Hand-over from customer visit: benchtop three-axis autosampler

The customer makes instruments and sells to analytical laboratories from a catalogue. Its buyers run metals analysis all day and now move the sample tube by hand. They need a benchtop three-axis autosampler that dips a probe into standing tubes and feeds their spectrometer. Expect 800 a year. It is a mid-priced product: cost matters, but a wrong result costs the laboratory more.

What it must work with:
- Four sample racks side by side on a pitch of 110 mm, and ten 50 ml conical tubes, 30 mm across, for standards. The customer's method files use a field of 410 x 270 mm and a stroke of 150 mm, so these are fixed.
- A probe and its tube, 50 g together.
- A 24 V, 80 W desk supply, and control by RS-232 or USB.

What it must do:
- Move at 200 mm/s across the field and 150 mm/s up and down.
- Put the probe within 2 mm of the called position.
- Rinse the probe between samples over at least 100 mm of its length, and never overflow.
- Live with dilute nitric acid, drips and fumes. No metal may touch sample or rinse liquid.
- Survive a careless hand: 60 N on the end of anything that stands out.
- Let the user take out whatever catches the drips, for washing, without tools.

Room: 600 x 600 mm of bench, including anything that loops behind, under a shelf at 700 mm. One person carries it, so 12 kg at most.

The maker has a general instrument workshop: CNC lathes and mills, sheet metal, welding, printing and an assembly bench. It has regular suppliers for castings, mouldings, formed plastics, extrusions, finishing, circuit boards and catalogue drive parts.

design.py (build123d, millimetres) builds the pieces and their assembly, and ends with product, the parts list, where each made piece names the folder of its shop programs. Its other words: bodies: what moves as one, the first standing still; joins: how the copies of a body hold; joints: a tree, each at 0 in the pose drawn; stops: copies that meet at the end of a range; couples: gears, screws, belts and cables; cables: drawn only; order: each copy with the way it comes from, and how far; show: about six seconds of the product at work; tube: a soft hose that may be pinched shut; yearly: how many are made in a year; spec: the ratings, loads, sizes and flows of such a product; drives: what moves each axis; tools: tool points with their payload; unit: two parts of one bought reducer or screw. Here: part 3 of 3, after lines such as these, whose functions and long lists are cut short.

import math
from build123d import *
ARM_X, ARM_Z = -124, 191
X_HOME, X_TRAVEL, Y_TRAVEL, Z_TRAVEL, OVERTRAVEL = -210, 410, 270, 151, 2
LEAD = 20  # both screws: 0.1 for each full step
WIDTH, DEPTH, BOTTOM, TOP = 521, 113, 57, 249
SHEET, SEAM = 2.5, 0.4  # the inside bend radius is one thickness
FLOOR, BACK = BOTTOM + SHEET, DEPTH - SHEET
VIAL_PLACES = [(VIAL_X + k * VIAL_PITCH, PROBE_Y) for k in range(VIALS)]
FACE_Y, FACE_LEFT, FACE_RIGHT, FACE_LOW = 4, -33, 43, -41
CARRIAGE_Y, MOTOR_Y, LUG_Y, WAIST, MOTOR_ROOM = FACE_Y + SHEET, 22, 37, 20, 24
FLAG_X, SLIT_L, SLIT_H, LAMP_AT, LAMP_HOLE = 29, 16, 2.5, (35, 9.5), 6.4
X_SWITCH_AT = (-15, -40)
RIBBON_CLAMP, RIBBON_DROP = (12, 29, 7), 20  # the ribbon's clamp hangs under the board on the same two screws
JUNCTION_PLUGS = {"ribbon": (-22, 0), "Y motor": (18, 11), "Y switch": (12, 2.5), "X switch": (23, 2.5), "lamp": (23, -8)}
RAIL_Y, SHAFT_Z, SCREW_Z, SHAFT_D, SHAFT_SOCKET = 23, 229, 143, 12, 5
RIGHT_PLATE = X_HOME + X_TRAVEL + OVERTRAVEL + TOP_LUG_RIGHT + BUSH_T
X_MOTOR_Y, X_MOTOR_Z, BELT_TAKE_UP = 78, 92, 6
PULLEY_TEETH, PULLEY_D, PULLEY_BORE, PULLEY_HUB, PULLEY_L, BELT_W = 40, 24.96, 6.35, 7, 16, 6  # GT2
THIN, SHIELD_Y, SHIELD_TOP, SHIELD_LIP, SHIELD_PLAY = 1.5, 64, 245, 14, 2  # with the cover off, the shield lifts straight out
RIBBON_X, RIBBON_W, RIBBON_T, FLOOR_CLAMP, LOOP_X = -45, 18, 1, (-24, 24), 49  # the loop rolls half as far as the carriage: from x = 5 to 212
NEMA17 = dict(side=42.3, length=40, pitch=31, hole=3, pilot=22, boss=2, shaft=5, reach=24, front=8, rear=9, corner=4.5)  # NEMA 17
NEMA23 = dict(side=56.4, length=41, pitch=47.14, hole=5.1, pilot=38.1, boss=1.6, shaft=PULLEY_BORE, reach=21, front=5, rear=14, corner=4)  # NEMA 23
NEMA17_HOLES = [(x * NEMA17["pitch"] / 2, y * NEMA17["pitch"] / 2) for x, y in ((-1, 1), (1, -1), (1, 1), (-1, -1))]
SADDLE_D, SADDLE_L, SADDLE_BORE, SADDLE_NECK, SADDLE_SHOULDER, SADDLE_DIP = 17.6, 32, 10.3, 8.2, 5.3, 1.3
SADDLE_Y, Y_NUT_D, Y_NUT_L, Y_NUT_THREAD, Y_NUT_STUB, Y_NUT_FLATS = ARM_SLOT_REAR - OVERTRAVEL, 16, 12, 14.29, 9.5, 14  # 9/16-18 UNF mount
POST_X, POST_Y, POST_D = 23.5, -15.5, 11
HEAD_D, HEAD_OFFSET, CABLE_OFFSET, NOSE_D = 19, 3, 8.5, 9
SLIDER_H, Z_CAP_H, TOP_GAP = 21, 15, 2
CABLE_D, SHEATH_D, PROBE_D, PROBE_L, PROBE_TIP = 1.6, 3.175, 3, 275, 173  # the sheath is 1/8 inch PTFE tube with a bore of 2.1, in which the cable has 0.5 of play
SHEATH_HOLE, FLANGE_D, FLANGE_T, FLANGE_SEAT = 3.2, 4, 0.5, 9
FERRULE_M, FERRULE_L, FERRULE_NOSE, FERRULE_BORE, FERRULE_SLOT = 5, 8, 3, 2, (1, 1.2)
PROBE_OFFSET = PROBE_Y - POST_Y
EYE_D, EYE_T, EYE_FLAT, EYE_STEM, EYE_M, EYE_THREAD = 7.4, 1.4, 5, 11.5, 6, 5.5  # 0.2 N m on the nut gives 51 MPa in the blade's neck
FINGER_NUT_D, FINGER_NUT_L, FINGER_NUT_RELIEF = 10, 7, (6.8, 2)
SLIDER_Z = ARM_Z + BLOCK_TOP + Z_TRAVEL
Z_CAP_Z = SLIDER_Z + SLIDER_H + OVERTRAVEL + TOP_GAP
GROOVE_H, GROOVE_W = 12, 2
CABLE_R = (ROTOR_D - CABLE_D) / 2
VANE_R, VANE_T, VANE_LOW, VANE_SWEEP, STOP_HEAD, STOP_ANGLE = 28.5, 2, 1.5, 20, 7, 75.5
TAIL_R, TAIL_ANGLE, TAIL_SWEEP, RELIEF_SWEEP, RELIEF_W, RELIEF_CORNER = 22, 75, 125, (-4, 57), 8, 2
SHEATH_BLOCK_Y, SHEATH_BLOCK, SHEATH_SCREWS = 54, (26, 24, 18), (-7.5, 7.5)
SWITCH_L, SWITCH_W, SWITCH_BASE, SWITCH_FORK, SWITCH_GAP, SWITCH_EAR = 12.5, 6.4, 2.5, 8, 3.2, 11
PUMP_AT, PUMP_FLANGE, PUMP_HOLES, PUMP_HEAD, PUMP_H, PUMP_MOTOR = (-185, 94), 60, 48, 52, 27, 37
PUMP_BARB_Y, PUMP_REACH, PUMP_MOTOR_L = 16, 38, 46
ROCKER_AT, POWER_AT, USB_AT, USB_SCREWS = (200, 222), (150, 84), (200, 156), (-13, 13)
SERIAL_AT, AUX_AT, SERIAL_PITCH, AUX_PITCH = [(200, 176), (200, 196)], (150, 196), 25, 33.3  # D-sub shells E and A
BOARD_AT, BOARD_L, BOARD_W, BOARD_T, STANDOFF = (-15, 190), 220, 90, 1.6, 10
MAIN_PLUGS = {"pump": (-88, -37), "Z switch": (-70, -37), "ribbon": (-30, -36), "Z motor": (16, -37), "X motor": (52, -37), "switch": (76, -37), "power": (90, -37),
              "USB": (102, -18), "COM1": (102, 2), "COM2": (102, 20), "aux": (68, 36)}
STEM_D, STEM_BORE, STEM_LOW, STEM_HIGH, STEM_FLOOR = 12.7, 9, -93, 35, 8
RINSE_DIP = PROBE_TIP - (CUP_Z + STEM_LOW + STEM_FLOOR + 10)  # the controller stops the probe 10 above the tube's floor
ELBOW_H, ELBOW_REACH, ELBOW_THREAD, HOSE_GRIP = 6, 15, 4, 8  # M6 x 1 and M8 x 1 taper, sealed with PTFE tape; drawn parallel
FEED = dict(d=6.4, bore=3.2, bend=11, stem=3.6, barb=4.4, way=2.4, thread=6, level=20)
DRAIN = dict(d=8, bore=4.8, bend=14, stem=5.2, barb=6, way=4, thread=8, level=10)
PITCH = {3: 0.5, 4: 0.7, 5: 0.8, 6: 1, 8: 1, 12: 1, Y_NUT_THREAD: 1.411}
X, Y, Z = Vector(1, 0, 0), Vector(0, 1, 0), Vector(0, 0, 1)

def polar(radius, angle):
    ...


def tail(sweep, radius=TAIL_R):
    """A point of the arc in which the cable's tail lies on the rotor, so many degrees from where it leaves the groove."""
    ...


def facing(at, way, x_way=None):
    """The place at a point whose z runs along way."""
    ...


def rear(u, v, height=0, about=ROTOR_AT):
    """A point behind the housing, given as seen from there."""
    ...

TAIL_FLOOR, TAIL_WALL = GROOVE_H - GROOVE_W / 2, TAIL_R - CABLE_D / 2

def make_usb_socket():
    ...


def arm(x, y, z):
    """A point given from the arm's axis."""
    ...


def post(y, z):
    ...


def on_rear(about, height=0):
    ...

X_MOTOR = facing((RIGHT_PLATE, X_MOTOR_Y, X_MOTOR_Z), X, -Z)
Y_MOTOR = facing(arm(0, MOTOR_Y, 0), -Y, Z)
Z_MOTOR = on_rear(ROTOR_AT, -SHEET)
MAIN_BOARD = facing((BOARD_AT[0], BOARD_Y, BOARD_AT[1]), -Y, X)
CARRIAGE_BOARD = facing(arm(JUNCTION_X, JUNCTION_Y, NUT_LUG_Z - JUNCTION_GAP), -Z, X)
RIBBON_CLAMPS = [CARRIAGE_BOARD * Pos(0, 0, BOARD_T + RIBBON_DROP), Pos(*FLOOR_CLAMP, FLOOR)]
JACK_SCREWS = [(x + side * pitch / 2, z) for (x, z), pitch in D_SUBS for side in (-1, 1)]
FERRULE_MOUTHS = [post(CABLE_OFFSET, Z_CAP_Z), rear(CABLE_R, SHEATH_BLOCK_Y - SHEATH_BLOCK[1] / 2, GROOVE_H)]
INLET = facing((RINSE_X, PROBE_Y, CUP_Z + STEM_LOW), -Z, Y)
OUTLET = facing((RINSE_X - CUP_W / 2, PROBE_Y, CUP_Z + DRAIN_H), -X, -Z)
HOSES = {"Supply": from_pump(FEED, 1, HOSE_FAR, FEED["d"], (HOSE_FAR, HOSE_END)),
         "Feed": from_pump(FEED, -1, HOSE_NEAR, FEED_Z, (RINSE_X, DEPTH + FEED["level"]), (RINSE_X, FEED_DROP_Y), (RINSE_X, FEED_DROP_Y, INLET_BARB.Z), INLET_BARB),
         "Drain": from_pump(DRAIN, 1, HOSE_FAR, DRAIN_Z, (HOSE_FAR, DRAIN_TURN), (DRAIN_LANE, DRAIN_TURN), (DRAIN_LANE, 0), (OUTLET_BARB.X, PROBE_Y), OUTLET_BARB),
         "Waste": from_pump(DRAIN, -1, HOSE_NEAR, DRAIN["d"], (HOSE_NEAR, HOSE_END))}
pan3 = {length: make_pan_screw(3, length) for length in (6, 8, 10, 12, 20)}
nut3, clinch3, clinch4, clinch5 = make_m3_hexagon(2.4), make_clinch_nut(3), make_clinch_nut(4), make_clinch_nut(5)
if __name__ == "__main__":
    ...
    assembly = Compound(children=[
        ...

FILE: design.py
        *[facing((x, BACK, z), -Y, Z) * nut3 for x, z in JACK_SCREWS],  # Jack nut
        on_rear(USB_AT, -SHEET) * make_usb_socket(),  # USB socket-1
        *[facing(rear(u, 0, 0, USB_AT), Y) * pan3[8] for u in USB_SCREWS],  # USB screw
    ])


# ---------------------------------------------------------------- product
def made(folder, material, finish, **more):
    return {"folder": folder, "material": material, "finish": finish, **more}


def bought(name, material, finish, grams, *threads, **more):
    return {"bought": name, "material": material, "finish": finish, "grams": grams, **({"threads": list(threads)} if threads else {}), **more}

def thread(male, d, start, end):
    return {"male": male, "d": d, "pitch": PITCH[d], "from": list(start), "to": list(end)}


def pvdf(name, m, length, grams):
    return bought(f"{name} M{m}x{length}, PVDF", "PVDF", "#ece6cf plastic", grams, thread(True, m, (0, 0, 0), (0, 0, -length)))


def barb_elbow(size, grams):
    return bought(f"plastic barb elbow, taper thread M{size['thread']}x1, for {size['bore']} hose", "PP", WHITE, grams, thread(True, size["thread"], (0, 0, 0), (0, 0, -ELBOW_THREAD)))


def copies(name, first, last=None):
    return [f"{name}-{k}" for k in (range(first, last + 1) if last else range(1, first + 1))]


def ones(*names):
    return [f"{name}-1" for name in names]


def put(names, way=None, travel=30, **more):
    return {"put": [names] if isinstance(names, str) else names, **({"from": list(way), "travel": travel} if way else {}), **more}


def cable(d, finish, *through):
    return {"d": d, "finish": finish, "through": [[body, list(Vector(at)), list(Vector(way).normalized())] for body, at, way in through]}


def main_plug(name):
    return (MAIN_BOARD * Pos(*MAIN_PLUGS[name], BOARD_T)).position


def carriage_plug(name):
    return (CARRIAGE_BOARD * Pos(*JUNCTION_PLUGS[name], BOARD_T)).position


def rear_lead(d, finish, start, plug, depth=76, pin=0):
    """From a part on the rear wall, forward, across and back into its plug on the main board."""
    end = main_plug(plug) + X * pin
    middle = (start + end) / 2
    return cable(d, finish, ("frame", start, -Y), ("frame", (middle.X, depth, middle.Z), end - start - Y * (end - start).Y), ("frame", end, Y))


def carriage_lead(d, finish, plug, *through, pin=0):
    """From a part on the carriage down behind it, and up into its plug under the junction board."""
    end = carriage_plug(plug) + X * pin
    return cable(d, finish, *[("X carriage", *point) for point in (*through, ((end.X, 41.5, end.Z - 2), -Z), ((end.X, (41.5 + end.Y) / 2, end.Z - 16), -Y), (end, Z))])


def rotor_point(body, at, angle, height=GROOVE_H):
    """A point of the Z cable on the rotor, running square to a radius at that angle."""
    u, v = polar(1, angle + 90)
    return body, rear(*at, height), (-u, 0, v)


def ribbon_wire(w):
    """From the main board under the shield, through the floor's clamp, round the rolling loop and through the carriage's clamp to its plug."""
    high, low = ((place * Pos(0, 0, RIBBON_CLAMP[2] / 2)).position + Y * w for place in RIBBON_CLAMPS)
    half, radius = X * RIBBON_CLAMP[0] / 2, (high.Z - low.Z) / 2
    turn = FLOOR_CLAMP[1] + (low - half).X - RIBBON_X
    return cable(RIBBON_T, "#6f9fd0 plastic", ("frame", main_plug("ribbon") + X * w, -Y), ("frame", (RIBBON_X + w, 84, 130), -Z), ("frame", (RIBBON_X + w, 84, 80), -Z),
                 ("frame", (RIBBON_X + w, SHIELD_Y + 3, low.Z), -Y), ("frame", (RIBBON_X + w, turn, low.Z), -Y), ("frame", low - half, X), ("frame", low + half, X),
                 ("frame", (LOOP_X, low.Y, low.Z), X), ("frame", (LOOP_X + radius, low.Y, low.Z + radius), Z), ("frame", (LOOP_X, low.Y, high.Z), -X),
                 ("X carriage", high + half, -X), ("X carriage", high - half, -X), ("X carriage", carriage_plug("ribbon") + Y * w, Z))


AL_SHEET, AL_BAR, ACETAL = "aluminium 5052-H32", "aluminium 6061-T6", "acetal (POM)"
PEEK, PPSU = "PEEK", "PPSU"  # only the post needs the stronger one
RAIL_PET = "PET"
PAINT, ANODISED, WHITE, TAN, BLACK = "#e9e9e3 paint", "#1c1c1e anodised", "#f6f6f4 plastic", "#b5a283 plastic", "black plastic"
MOTOR17, MOTOR23 = "NEMA stepper motor 17, 42 x 40, D shaft 5, 0.42 N m", "NEMA stepper motor 23, 56 x 41, D shaft 6.35, 0.55 N m"
X_UNIT = "lead screw and nut 16 x 20, four starts, PTFE-coated stainless, flanged acetal nut"
Y_UNIT = "linear stepper actuator NEMA 17, 0.42 N m, bearings for 100 N of thrust, integral lead screw 9.5 x 20, four starts, PTFE-coated stainless, acetal nut with 9/16-18 mount"
SMALL_MOTORS = [("Y motor", Y_UNIT), ("Motor", MOTOR17)]  # the second turns the Z rotor
PUMP = "peristaltic pump, two channels, 3.2 and 4.8 hose, with gear motor 24 V 0.3 A, 100 rpm"
LAMP = "flush panel LED indicator 6.4 mm, green, 2 V 10 mA"
SOCKET = "DC panel socket 5.5 x 2.5 with M12 nut, 24 V 5 A"
SUNK = bought("countersunk screw M3x8, cross recess, stainless", "stainless steel 304", "stainless steel", 0.6, thread(True, 3, (0, 0, -1.85), (0, 0, -8)))
# Set screws, and the screws and plain nuts of the motors, switches and X carriage, go in with medium threadlocker.
STANDARD = {"ISO7045 M3x6": ["Z motor screw", "Main board screw", "Standoff screw"], "ISO7045 M3x8": ["Shield screw", "X flag screw", "Switch screw", "Pump screw", "USB screw"],
            "ISO7045 M3x12": ["Ribbon screw"], "ISO7045 M3x20": ["Shroud screw"], "ISO7045 M4x12": ["Bracket screw", "End plate screw", "Left foot screw"],
            "ISO4762 M3x8": ["Y motor screw"], "ISO4762 M3x40": ["Carriage board screw"], "ISO4762 M4x8": ["Rotor stop"], "ISO4762 M4x10": ["Tray stop screw"], "ISO4762 M4x12": ["X nut screw"], "ISO4762 M4x20": ["X motor screw"],
            "ISO4762 M5x10": ["Base screw"], "ISO4762 M5x12": ["Shaft screw"], "ISO4762 M5x30": ["Arm clamp screw"], "ISO4026 M3x8": ["Rotor set screw"], "ISO4026 M4x5": ["Pulley screw"],
            "ISO2338 4x12": ["Arm dowel"], "ISO2338 4x10": ["End plate dowel"], "ISO4032 M3": ["Jack nut", "Foot nut", "Z switch nut"], "ISO10511 M4": ["Rotor stop nut"],
            "ISO7089 M4": ["Bracket washer", "Tray stop washer"], "ISO7089 M5": ["Base washer", "Arm clamp washer"],
            "CLINCH M3": ["Cover nut", "Wall nut", "Floor nut"], "CLINCH M4": ["Guide nut"], "CLINCH M5": ["Base nut"],
            "BEARING 608": ["Bearing outer ring", "Bearing inner ring"]}
SHEATH_FOOT = rear(CABLE_R, SHEATH_BLOCK_Y + SHEATH_BLOCK[1] / 2, GROOVE_H)
SHEATH_HEAD = post(CABLE_OFFSET, Z_CAP_Z + Z_CAP_H)
SHEATH_ENDS = [mouth + Z * FLANGE_SEAT for mouth in FERRULE_MOUTHS]
ARCH_TOP, ARCH_R = 608, 115
ACROSS = Vector(SHEATH_HEAD.X - SHEATH_FOOT.X, SHEATH_HEAD.Y - SHEATH_FOOT.Y, 0).normalized()
ARCH = Vector(SHEATH_HEAD.X, SHEATH_HEAD.Y, ARCH_TOP) - ACROSS * ARCH_R
SHOULDERS = [ARCH + (ACROSS * way - Z) * ARCH_R for way in (-1, 1)]
SHEATH_WAY = [("frame", SHEATH_FOOT, Z), ("frame", (SHEATH_FOOT.X, SHEATH_FOOT.Y, TOP), Z), ("Y block", SHOULDERS[0], Z), ("Y block", ARCH, ACROSS), ("Y block", SHOULDERS[1], -Z), ("Y block", SHEATH_HEAD, -Z)]
RIBBON_WAYS = [1.27 * k for k in range(-6, 7, 3)]

product = {
    "name": "Benchtop three-axis autosampler",
    "yearly": 800,
    "pieces": {
        "Base pan": made("base_pan", AL_SHEET, PAINT),
        "Chassis": made("chassis", AL_SHEET, PAINT),
        "Cover": made("cover", AL_SHEET, PAINT),
        "Splash shield": made("splash_shield", AL_SHEET, "black paint"),
        "Face plate": made("face_plate", AL_SHEET, PAINT),
        "X flag": made("x_flag", AL_SHEET, "black paint"),
        "Left end plate": made("left_end_plate", AL_BAR, ANODISED),
        "Right end plate": made("right_end_plate", AL_BAR, ANODISED),
        "Motor nut plate": made("motor_nut_plate", AL_BAR, ANODISED),
        "Tray stop": made("tray_stop", AL_BAR, ANODISED),
        "X carriage": made("x_carriage", AL_BAR, ANODISED),
        "Guide shaft": made("guide_shaft", "stainless steel 303", "ground steel"),
        "Arm tube": made("arm_tube", AL_BAR, "#efefea paint"),
        "Y carriage": made("y_carriage", AL_BAR, ANODISED),
        # Outside the arm, all that rides over the open samples stands their dilute acid: no metal and no acetal.
        "Arm rail": made("arm_rail", RAIL_PET, WHITE),
        "Arm cap": made("arm_cap", "PET", WHITE),
        "Y block": made("y_block", "PET", WHITE),
        "Block bushing": made("block_bushing", PPSU, TAN),
        "Y flag": made("y_flag", "PP", BLACK),
        "Guide plate": made("guide_plate", "PP", WHITE),
        "Z post": made("z_post", PEEK, TAN),
        "Z slider": made("z_slider", "PET", WHITE),
        "Z cap": made("z_cap", "PET", WHITE),
        "Sheath ferrule": made("sheath_ferrule", PPSU, TAN, threads=[thread(True, FERRULE_M, (0, 0, 0), (0, 0, FERRULE_L - FERRULE_NOSE))]),
        "Probe eye": made("probe_eye", PPSU, TAN, threads=[thread(True, EYE_M, (0, 0, EYE_STEM - EYE_THREAD), (0, 0, EYE_STEM))]),
        "Finger nut": made("finger_nut", PPSU, TAN, threads=[thread(False, EYE_M, (0, 0, FINGER_NUT_RELIEF[1]), (0, 0, FINGER_NUT_L))]),
        "Z rotor": made("z_rotor", ACETAL, BLACK),
        "Rotor shroud": made("rotor_shroud", ACETAL, BLACK),
        "Cable guide": made("cable_guide", ACETAL, BLACK),
        "Tray": made("tray", "ABS", "#f2f2ef plastic"),
        "Standards rack": made("standards_rack", "ABS", "#f1f0ea plastic"),
        "Rinse bracket": made("rinse_bracket", "PP", "#f1f0e6 plastic"),
        "Rinse cup": made("rinse_cup", "PP", "#eef0f2 plastic"),
        "Rinse tube": made("rinse_tube", "PP", "#e9ebe4 plastic"),
        "Main board": made("main_board", "FR4", "green plastic"),
        "Carriage board": made("carriage_board", "FR4", "green plastic"),
        **{name: {"bought": size} for size, names in STANDARD.items() for name in names},
        **dict.fromkeys(("Cover screw", "Face screw", "Foot screw", "Z switch screw", "Right foot screw"), SUNK),
        "Block thumbscrew": pvdf("knurled thumbscrew", 4, 16, 1.4),
        "Guide thumbscrew": pvdf("knurled thumbscrew", 4, 25, 1.6),
        "Clamp thumbscrew": pvdf("knurled thumbscrew", 4, 8, 1.3),
        "Guide plate screw": pvdf("pan head screw", 3, 10, 0.2),
        "Arm cap screw": pvdf("pan head screw", 3, 8, 0.2),
        "Flag set screw": pvdf("set screw", 3, 8, 0.1),
        "Y nut set screw": {"bought": "ISO4026 M3x3", "material": "stainless steel 316", "finish": "stainless steel"},
        "Clamp washer": bought("large or penny washer ISO7093 M4, 12 x 1, stainless", "stainless steel 304", "stainless steel", 0.8),
        "Board standoff": bought("brass spacer M3 x 10, hexagonal, tapped through", "brass", "brass", 1.8, thread(False, 3, (0, 0, 0), (0, 0, STANDOFF))),
        "Ribbon clamp": bought("screwed flat cable clamp for 14 ways, 29 x 12 x 7, nylon", "pa66", WHITE, 2.3),
        "Jack screw": bought("D-sub jack screw M3x7", "brass", "nickel", 0.9, thread(True, 3, (0, 0, 0), (0, 0, -7))),
        "Foot": bought("rubber foot 15 x 10, screw hole M3, 5 kg", "rubber", "black rubber", 1.9),
        "Carriage bush": bought("flanged plain bush 12 x 14 x 15, flange 20, plastic, bore E10 once pressed into H7", "filled pa6 with solid lubricant", "dark grey plastic", 1.1),
        "Screw washer": bought("thrust washer 8 x 12.5 x 0.5", "steel", "steel", 0.3),
        "Board spacer": bought("round spacer M3 x 5, bore 3.2, outside 6, nylon", "pa6", "white plastic", 0.1),
        "Clamp spacer": bought("round spacer M3 x 20, bore 3.2, outside 6, nylon", "pa6", "white plastic", 0.5),
        "X motor caps": bought(MOTOR23, "die-cast aluminium", "aluminium", 106),
        "X motor stator": bought(MOTOR23, "laminated steel", "black paint", 338),
        "X motor shaft": bought(MOTOR23, "stainless steel 303", "ground steel", 5.9),
        **{f"{motor} caps": bought(name, "die-cast aluminium", "aluminium", 53, *[thread(False, 3, (x, y, 0), (x, y, -4.5)) for x, y in NEMA17_HOLES]) for motor, name in SMALL_MOTORS},
        **{f"{motor} stator": bought(name, "laminated steel", "black paint", 223) for motor, name in SMALL_MOTORS},
        "Motor shaft": bought(MOTOR17, "stainless steel 303", "ground steel", 4.1),
        "X lead screw": bought(X_UNIT, "stainless steel 303", "black paint", 650),
        "X nut": bought(X_UNIT, ACETAL, BLACK, 11),
        "Y lead screw": bought(Y_UNIT, "stainless steel 303", "#202022 paint", 162),
        "Y nut": bought(Y_UNIT, ACETAL, BLACK, 3.3, thread(True, Y_NUT_THREAD, (0, 0, 0), (0, 0, -Y_NUT_STUB))),
        "Pulley": bought("timing pulley GT2, 40 teeth, 6 mm belt, bore 6.35", "aluminium 6061", "aluminium", 15.5, thread(False, 4, (0, PULLEY_BORE / 2, PULLEY_HUB / 2), (0, 9, PULLEY_HUB / 2))),
        "Belt": bought("timing belt GT2, 6 wide, endless, 230 long, 115 teeth", "rubber", "black rubber", 1.8, flexible=True),
        "Home switch": bought("slotted optical switch, 3.2 gap, one ear, 5 V, with leads", "PC", BLACK, 2),
        "Lamp holder": bought(LAMP, "PA6", BLACK, 0.5),
        "Lamp lens": bought(LAMP, "PC", "#1f5f48 plastic", 0.3),
        "Probe": bought("sample probe 3 x 275, carbon fibre over a PTFE tube of 0.8 bore", "carbon fibre", "#2a2a2c plastic", 3),
        "Hose elbow": barb_elbow(FEED, 0.7),
        "Drain elbow": barb_elbow(DRAIN, 1),
        **{f"{name} hose": {"bought": f"silicone hose {size['bore']} x {size['d']}, cut to length", "material": "silicone", "finish": "clear", "tube": size["d"]} for name, (size, _) in HOSES.items()},
        "Pump": bought(PUMP, "PA6-GF30", "dark grey plastic", 300),
        "Pump rotor": bought(PUMP, ACETAL, BLACK, 15),
        "Power switch": bought("snap-in rocker switch, cut-out 19.2 x 13, 1-pole, 6 A", "pa66", BLACK, 3.7),
        "Power socket": bought(SOCKET, "PA6-GF30", BLACK, 2.6, thread(True, 12, (0, 0, 0), (0, 0, -14))),
        "Power socket nut": bought(SOCKET, "brass", "nickel", 2, thread(False, 12, (0, 0, 0), (0, 0, 4.3))),
        "Serial port": bought("D-sub panel plug DE-9, RS-232", "steel", "nickel", 6),
        "Auxiliary port": bought("D-sub panel plug DA-15", "steel", "nickel", 8),
        "USB socket": bought("USB-B panel socket with lead", "PVC", BLACK, 12, *[thread(False, 3, (u, 0, 0), (u, 0, -6)) for u in USB_SCREWS]),
    },
    "bodies": {
        "frame": ones("Base pan", "Chassis"),
        "X carriage": ones("X carriage", "X nut", "Face plate", "Lamp holder", "Lamp lens", "Carriage board", "Ribbon clamp", "Y motor caps", "Y motor stator", "Arm tube", "Arm dowel", "Arm clamp washer", "Arm clamp screw", "Arm cap", "Arm cap screw")
        + [c for name in ("Carriage bush", "X nut screw", "Home switch", "Switch screw", "Board spacer", "Clamp spacer", "Carriage board screw", "Y motor screw", "Arm rail") for c in copies(name, 2)] + copies("Face screw", 4),
        "X screw": ones("X lead screw", "Screw washer") + copies("Bearing inner ring", 2) + ["Pulley-2", "Pulley screw-2"],
        "X motor": ones("X motor shaft", "Pulley", "Pulley screw"),
        "Y block": ones("Y carriage", "Y nut", "Y nut set screw", "Y block", "Y flag", "Flag set screw", "Guide plate", "Z post", "Z cap", "Sheath ferrule")
        + [c for name in ("Block bushing", "Block thumbscrew", "Guide plate screw") for c in copies(name, 2)],
        "Y screw": ["Y lead screw-1"],
        "Z slider": ones("Z slider", "Probe eye", "Finger nut", "Probe"),
        "Z rotor": ones("Z rotor", "Rotor set screw", "Clamp washer", "Clamp thumbscrew", "Motor shaft"),
        "pump rotor": ["Pump rotor-1"],
    },
    "joins": [*[[c, "Chassis-1", "press"] for c in copies("Base nut", 4) + copies("Cover nut", 4) + copies("Wall nut", 8) + copies("Guide nut", 2) + copies("Floor nut", 2)],
              *[[c, "X carriage-1", "press"] for c in copies("Carriage bush", 2) + ["Arm dowel-1"]],
              *[[c, "Arm tube-1", "glue"] for c in copies("Arm rail", 2)],
              *[[c, "X lead screw-1", "press"] for c in copies("Bearing inner ring", 2)],
              ["Bearing outer ring-1", "Left end plate-1", "press"], ["Bearing outer ring-2", "Right end plate-1", "press"],
              ["Arm tube-1", "X carriage-1", "clamp"], ["Lamp holder-1", "Face plate-1", "snap"],
              ["Z post-1", "Y block-1", "press"], ["Z cap-1", "Z post-1", "press"], ["End plate dowel-1", "Right end plate-1", "press"],
              ["Rinse tube-1", "Rinse cup-1", "weld"],  # spin welded all round
              ["Rinse tube-1", "Rinse bracket-1", "press"],  # the fork springs round the tube, and the cup stands on it
              # The hoses are stretched over barbs
              *[[f"{name} hose-1", "Pump-1", "press"] for name in HOSES], ["Feed hose-1", "Hose elbow-1", "press"], ["Drain hose-1", "Drain elbow-1", "press"],
              ["Probe-1", "Probe eye-1", "clamp"], ["Power switch-1", "Chassis-1", "snap"],
              ["Tray-1", "Base pan-1", "rests"], ["Standards rack-1", "Tray-1", "rests"]],
    "joints": [
        {"name": "X", "type": "slide", "on": "frame", "moves": "X carriage", "at": [ARM_X, RAIL_Y, SHAFT_Z], "axis": [1, 0, 0], "range": [X_HOME - OVERTRAVEL - ARM_X, X_HOME + X_TRAVEL + OVERTRAVEL - ARM_X]},
        {"name": "Y", "type": "slide", "on": "X carriage", "moves": "Y block", "at": list(arm(0, POST_Y, 0)), "axis": [0, -1, 0], "range": [-OVERTRAVEL, Y_TRAVEL + OVERTRAVEL]},
        {"name": "Z", "type": "slide", "on": "Y block", "moves": "Z slider", "at": list(post(0, SLIDER_Z)), "axis": [0, 0, 1], "range": [-Z_TRAVEL, OVERTRAVEL]},
        {"name": "X screw", "type": "hinge", "on": "frame", "moves": "X screw", "at": [RIGHT_PLATE, RAIL_Y, SCREW_Z], "axis": [1, 0, 0]},
        {"name": "X motor", "type": "hinge", "on": "frame", "moves": "X motor", "at": list(X_MOTOR.position), "axis": [1, 0, 0]},
        {"name": "Y screw", "type": "hinge", "on": "X carriage", "moves": "Y screw", "at": list(Y_MOTOR.position), "axis": [0, -1, 0]},
        {"name": "Z rotor", "type": "hinge", "on": "frame", "moves": "Z rotor", "at": list(Z_MOTOR.position), "axis": [0, 1, 0]},
        {"name": "pump", "type": "hinge", "on": "frame", "moves": "pump rotor", "at": list(rear(0, 0, PUMP_H, PUMP_AT)), "axis": [0, 1, 0]},
    ],
    "stops": [{"joint": "X", "at": X_HOME - OVERTRAVEL - ARM_X, "between": ["Carriage bush-1", "Left end plate-1"]},
              {"joint": "X", "at": X_HOME + X_TRAVEL + OVERTRAVEL - ARM_X, "between": ["Carriage bush-2", "Right end plate-1"]},
              {"joint": "Y", "at": -OVERTRAVEL, "between": ["Y carriage-1", "Arm tube-1"]},
              {"joint": "Y", "at": Y_TRAVEL + OVERTRAVEL, "between": ["Y nut-1", "Arm cap-1"]},
              {"joint": "Z", "at": -Z_TRAVEL, "between": ["Z slider-1", "Y block-1"]},
              {"joint": "Z", "at": OVERTRAVEL, "between": ["Z rotor-1", "Rotor stop-1"]}],
    "couples": [{"follows": "X screw", "drive": "X", "ratio": -360 / LEAD, "between": ["X lead screw-1", "X nut-1"], "unit": True},
                {"follows": "X motor", "drive": "X screw", "between": ["Pulley-1", "Pulley-2"], "belt": "Belt-1"},
                {"follows": "Y screw", "drive": "Y", "ratio": -360 / LEAD, "between": ["Y lead screw-1", "Y nut-1"], "unit": True},
                {"follows": "Z rotor", "drive": "Z", "ratio": -math.degrees(1 / CABLE_R), "cable": True}],
    # X: the driver's shunts hold the motor to 0.32 N m, so it stalls before the belt (0.33 N m) jumps; on a lead of 20 at 60% that is 60 N, and half of it at speed. The carriage needs 15 N.
    # Y: a third of 0.42 N m gives 26 N, all of it 79 N. Z: half of 0.42 N m on a radius of 31.7 gives 6.5 N.
    "drives": [{"joint": "X", "by": ["X motor stator-1", "X motor shaft-1"], "rated": 30, "peak": 60, "speed": 200},
               {"joint": "Y", "by": ["Y motor stator-1", "Y lead screw-1"], "rated": 26, "peak": 75, "speed": 200},
               {"joint": "Z", "by": ["Motor stator-1", "Motor shaft-1"], "rated": 6.5, "peak": 13, "speed": 150},
               {"joint": "pump", "by": ["Pump-1", "Pump rotor-1"], "rated": 0.15, "peak": 0.4, "speed": 600}],
    "tools": [{"on": "Probe-1", "at": list(post(PROBE_OFFSET, PROBE_TIP)), "payload_kg": 0.05}],
    # Rails: 24 V 3.3 A from the desk supply, through the rear socket, the rocker switch (which cuts every drive), the 3 A slow-blow fuse F1 and a diode against reversed poles; 5 V 1 A from converter U1.
    # X motor, 1.6 A peak: driver U4, lead to J4. Y motor, 1.7 A: driver U5, ribbon from J6 with two ways a pole, carriage board. Z motor, 1.7 A: driver U6, lead to J5. All three signal a stall to U2.
    # Pump, 24 V 0.3 A: transistor Q1 with its diode, lead to J3. X and Y home switches and the lamp, 5 V: ribbon and carriage board. Z home switch: lead to J7.
    # COM1 and COM2: U3, leads to J8 and J9. USB: U7, lead to J10. Five outputs from U8 and five inputs to U2: lead to J11. There are no brakes, encoders, fans or stop button.
    "cables": [
        rear_lead(1.8, "red plastic", rear(2, 0, -18.5, POWER_AT), "power", pin=-2),
        rear_lead(1.8, BLACK, rear(-2, 0, -18.5, POWER_AT), "power", 80, pin=2),
        *[rear_lead(1.8, "red plastic", rear(0, 3.5 * way, -17.1, ROCKER_AT), "switch", 71 - 2 * way, pin=-2 * way) for way in (-1, 1)],
        *[rear_lead(3, "grey plastic", rear(0, 0, -9, at), plug, 82) for at, plug in zip((*SERIAL_AT, AUX_AT), ("COM1", "COM2", "aux"))],
        rear_lead(3, BLACK, rear(0, 0, -SHEET - 26, USB_AT), "USB", 74),
        cable(3.5, BLACK, ("frame", (RIGHT_PLATE - NEMA23["length"], X_MOTOR_Y, X_MOTOR_Z + 20), -X), ("frame", (100, 74, 125), (-1, 0, 0.5)), ("frame", main_plug("X motor"), Y)),
        cable(3, BLACK, ("frame", rear(NEMA17["side"] / 2, 0, -SHEET - 35), -X), ("frame", (-6, 76, 130), Z), ("frame", main_plug("Z motor"), Y)),
        cable(2, "grey plastic", ("frame", rear(0, VANE_R, -SHEET - SWITCH_BASE), -Y), ("frame", (10, 88, 138), -X), ("frame", (-60, 82, 140), -X), ("frame", main_plug("Z switch"), Y)),
        *[cable(1.5, finish, ("frame", rear(-PUMP_MOTOR / 2 + 1.5, 3 * way, 6 - PUMP_MOTOR_L, PUMP_AT), X), ("frame", (-125 - 2 * way, 76, 125), (0.4, 0, 1)), ("frame", main_plug("pump") - X * 1.25 * way, Y))
          for way, finish in ((1, "red plastic"), (-1, BLACK))],
        *[ribbon_wire(w) for w in RIBBON_WAYS],
        carriage_lead(3, BLACK, "Y motor", (arm(13, MOTOR_Y + 35, -NEMA17["side"] / 2), -Z), (arm(13, 41.5, -58), -Z)),
        carriage_lead(1.6, "grey plastic", "Y switch", (arm(FLAG_X, MOTOR_Y + SWITCH_BASE, 0), Y), (arm(23, 30, -12), (0, 0.4, -1)), (arm(19, 41.5, -45), -Z)),
        carriage_lead(1.6, "grey plastic", "X switch", (arm(X_SWITCH_AT[0], LUG_Y + 1.2, X_SWITCH_AT[1] - SWITCH_L / 2), (0, 0.3, -1))),
        *[carriage_lead(1, finish, "lamp", (arm(LAMP_AT[0] + 1.3 * way, FACE_Y + 12, LAMP_AT[1]), Y), (arm(26 + way, 30, 0), (-0.3, 0.2, -1)), (arm(24 + way, 41.5, -45), -Z), pin=way) for way, finish in ((-1, "green plastic"), (1, BLACK))],
        # The PEEK push-pull cable, from the rotor's clamp round the groove to the crimp in the slider, and its PTFE sheath.
        cable(CABLE_D, TAN, *[rotor_point("Z rotor", tail(sweep), TAIL_ANGLE - sweep, TAIL_FLOOR + CABLE_D / 2) for sweep in range(TAIL_SWEEP, 0, -40)],
              *[rotor_point("frame", polar(CABLE_R, a), a) for a in range(90, 361, 45)], ("frame", FERRULE_MOUTHS[1], Z), *SHEATH_WAY, ("Y block", post(CABLE_OFFSET, Z_CAP_Z), -Z), ("Z slider", post(CABLE_OFFSET, SLIDER_Z + 4), -Z)),
        cable(SHEATH_D, WHITE, ("frame", SHEATH_ENDS[1], Z), *SHEATH_WAY, ("Y block", SHEATH_ENDS[0], -Z)),
        *[cable(FLANGE_D, WHITE, (body, end - Z * FLANGE_T, Z), (body, end, Z)) for body, end in zip(("Y block", "frame"), SHEATH_ENDS)],  # its flanges
        # The PTFE sample tube, from the probe along the sheath and away to the analyser
        cable(1.6, "clear", ("Z slider", post(PROBE_OFFSET, PROBE_TIP + PROBE_L), Z), ("Y block", ARCH + Z * 3, -ACROSS), ("Y block", SHOULDERS[0] + Y * 3, -Z), ("frame", (SHEATH_FOOT.X, SHEATH_FOOT.Y + 3, TOP), -Z),
              ("frame", SHEATH_FOOT + (-45, 18, -60), -Z), ("frame", (SHEATH_FOOT.X - 70, 160, 0.8), (-1, 1, 0))),
    ],
    "order": [
        {"group": "left end", "steps": [put("Left end plate-1"), put(["Bearing outer ring-1", "Bearing inner ring-1"], X), put("X flag-1", X), put(copies("X flag screw", 2), X)]},
        {"group": "right end", "steps": [put("Right end plate-1"), put(["Bearing outer ring-2", "Bearing inner ring-2"], -X), put("End plate dowel-1", -Z)]},
        {"group": "X motor", "steps": [put(ones("X motor caps", "X motor stator", "X motor shaft")), put("Pulley-1", X), put("Pulley screw-1", Y)]},
        {"group": "Y nut", "steps": [put("Y carriage-1"), put("Y nut-1", -Y), put("Y nut set screw-1", Z)]},
        {"group": "arm", "steps": [put("Arm tube-1"), put(copies("Arm rail", 2), -Y, 330)]},
        {"group": "X unit", "steps": [
            put("X carriage-1"), put("Carriage bush-1", -X), put("Carriage bush-2", X),
            put("Face plate-1", -Y), put(copies("Face screw", 4), -Y), put(ones("Lamp holder", "Lamp lens"), -Y),
            put("@arm", -Y), put("Arm dowel-1", X, 40), put("Arm clamp washer-1", -Z, 60), put("Arm clamp screw-1", -Z, 70),
            put("@Y nut", path=[[0, 0, -SADDLE_DIP], [0, -340, 0]]),
            put(ones("Y motor caps", "Y motor stator", "Y lead screw"), Y, 370), put(copies("Y motor screw", 2), -Y),  # the screw turns itself through the nut
            put("Arm cap-1", -Y), put("Arm cap screw-1", -Z), put(copies("Home switch", 2), Y, 50), put(copies("Switch screw", 2), Y, 50),
            put(copies("Board spacer", 2), -Z), put("Carriage board-1", -Z), put(copies("Clamp spacer", 2), -Z), put("Ribbon clamp-1", -Z), put(copies("Carriage board screw", 2), -Z, 50),
            put(ones("X lead screw", "X nut"), X, 200), put(copies("X nut screw", 2), X), put("Guide shaft-1", X, 200), put("Screw washer-1", -X),
            put("@left end", -X, 40), put("@right end", X, 40), put("Shaft screw-1", X),
            put("@X motor", -X, 40), put("Motor nut plate-1", X), put(copies("X motor screw", 4), -X, 80), put("Pulley-2", X), put("Pulley screw-2", Z),
            put("Belt-1", in_place="wound")]},  # the endless belt is slipped over the flanges while the motor is slid in
        {"group": "cover", "steps": [put("Cover-1"), put("Rinse bracket-1", -Y), put(copies("Bracket washer", 2), Y), put(copies("Bracket screw", 2), Y)]},
        {"group": "housing", "steps": [
            put("Chassis-1"), put(copies("Base nut", 4), Z), put(copies("Cover nut", 2), Y), put(copies("Cover nut", 3, 4), -Z), put(copies("Wall nut", 8) + copies("Guide nut", 2), -Y),
            put(copies("Floor nut", 2), -Z), put("Rotor stop-1", Y), put("Rotor stop nut-1", -Y),
            put(ones("Motor caps", "Motor stator", "Motor shaft"), -Y, 120), put(copies("Z motor screw", 4), Y),
            put("Home switch-3", -Y, 120), put("Z switch screw-1", Y), put("Z switch nut-1", -Y),
            put(ones("Pump", "Pump rotor"), Y, 70), put(copies("Pump screw", 4), Y),
            put("Power switch-1", Y), put("Power socket-1", Y), put("Power socket nut-1", -Y),
            put(copies("Serial port", 2) + ["Auxiliary port-1"], Y), put(copies("Jack screw", 6), Y), put(copies("Jack nut", 6), -Y), put("USB socket-1", -Y), put(copies("USB screw", 2), Y),
            # The board goes in from the open front, and is plugged up before the shield hides it.
            put(copies("Board standoff", 6), -Y), put(copies("Standoff screw", 6), Y), put("Main board-1", -Y, 120), put(copies("Main board screw", 6), -Y),
            put("Ribbon clamp-2", Z), put(copies("Ribbon screw", 2), Z),
            put("@X unit", path=[[0, 0, 21], [0, -130, 0]]), put(copies("Right foot screw", 2) + copies("Left foot screw", 2), -Z), put(copies("End plate screw", 4), Y),
            put("Splash shield-1", Z, 200), put(copies("Shield screw", 2), X), put(copies("Shield screw", 3, 4), -X),
            put("Rotor shroud-1", Y), put(copies("Shroud screw", 4), Y), put("Z rotor-1", Y), put("Rotor set screw-1", Z, 40), put("Clamp washer-1", Y), put("Clamp thumbscrew-1", Y),
            put("@cover", -Y, 460), put(copies("Cover screw", 2), -Y), put(copies("Cover screw", 3, 4), Z)]},
        {"group": "rinse cup", "steps": [put("Rinse cup-1"), put("Rinse tube-1", -Z, 50), put("Hose elbow-1", -Z), put("Drain elbow-1", -X)]},
        # The sheath is led through cap and guide and flanged before the ferrules go in; the cable follows last.
        {"group": "Z cap", "steps": [put("Z cap-1"), put("Sheath ferrule-1", -Z)]},
        {"group": "guide", "steps": [put("Cable guide-1"), put("Sheath ferrule-2", -Z)]},
        {"group": "Z drive", "steps": [
            put("Y block-1"), put("Z post-1", Z), put("Y flag-1", Y), put("Flag set screw-1", -Z), put("Guide plate-1", -Z), put(copies("Guide plate screw", 2), -Z),
            put("Z slider-1", Z, 50), put("@Z cap", Z), put("Probe eye-1", -Y), put("Probe-1", Z, 260), put("Finger nut-1", -Y)]},
        put("Base pan-1"), put(copies("Foot", 4), -Z), put(copies("Foot screw", 4), Z), put(copies("Foot nut", 4), -Z),
        put("Tray stop-1", Z), put(copies("Tray stop washer", 2), -Z), put(copies("Tray stop screw", 2), -Z),  # set against its own tray
        put("@housing", Z, 60), put(copies("Base washer", 4), -Z, 60), put(copies("Base screw", 4), -Z, 70),
        put("Tray-1", path=[[0, 0, 14.5], [0, -360, 0]]), put("Standards rack-1", path=[[0, 0, 7], [0, -80, 0], [0, 0, 40]]),
        put("@rinse cup", Z, 220), put("@Z drive", -Y, 360), put(copies("Block bushing", 2), Z), put(copies("Block thumbscrew", 2), Z), put("@guide", Y), put(copies("Guide thumbscrew", 2), Y),
        *[put(f"{name} hose-1", in_place="threaded") for name in HOSES],  # led under the housing and pushed onto their barbs
    ],
    "show": [{"move": {"X": VIAL_PLACES[3][0] - POST_X - ARM_X}, "seconds": 0.5}, {"move": {"Z": -140}, "seconds": 0.7}, {"move": {"Z": 0}, "seconds": 0.7},
             {"move": {"X": 300, "Y": 255}, "seconds": 1.3}, {"move": {"Z": -145}, "seconds": 0.7}, {"move": {"Z": 0}, "seconds": 0.7},
             {"move": {"X": X_HOME - ARM_X, "Y": 0}, "seconds": 1.9}, {"move": {"Z": -RINSE_DIP, "pump": 420}, "seconds": 0.7}, {"move": {"Z": 0}, "seconds": 0.7}],
    "spec": {"grams": 10400, "size": [WIDTH, 483, None], "volts": 24, "watts": 80,
             "flows": [{"of": "water", "bar": 0, "in": list(INLET.position + Z * (STEM_FLOOR + 4)), "out": list(OUTLET.position + X * (ELBOW_THREAD + 1)), "bore": 2}]},
}
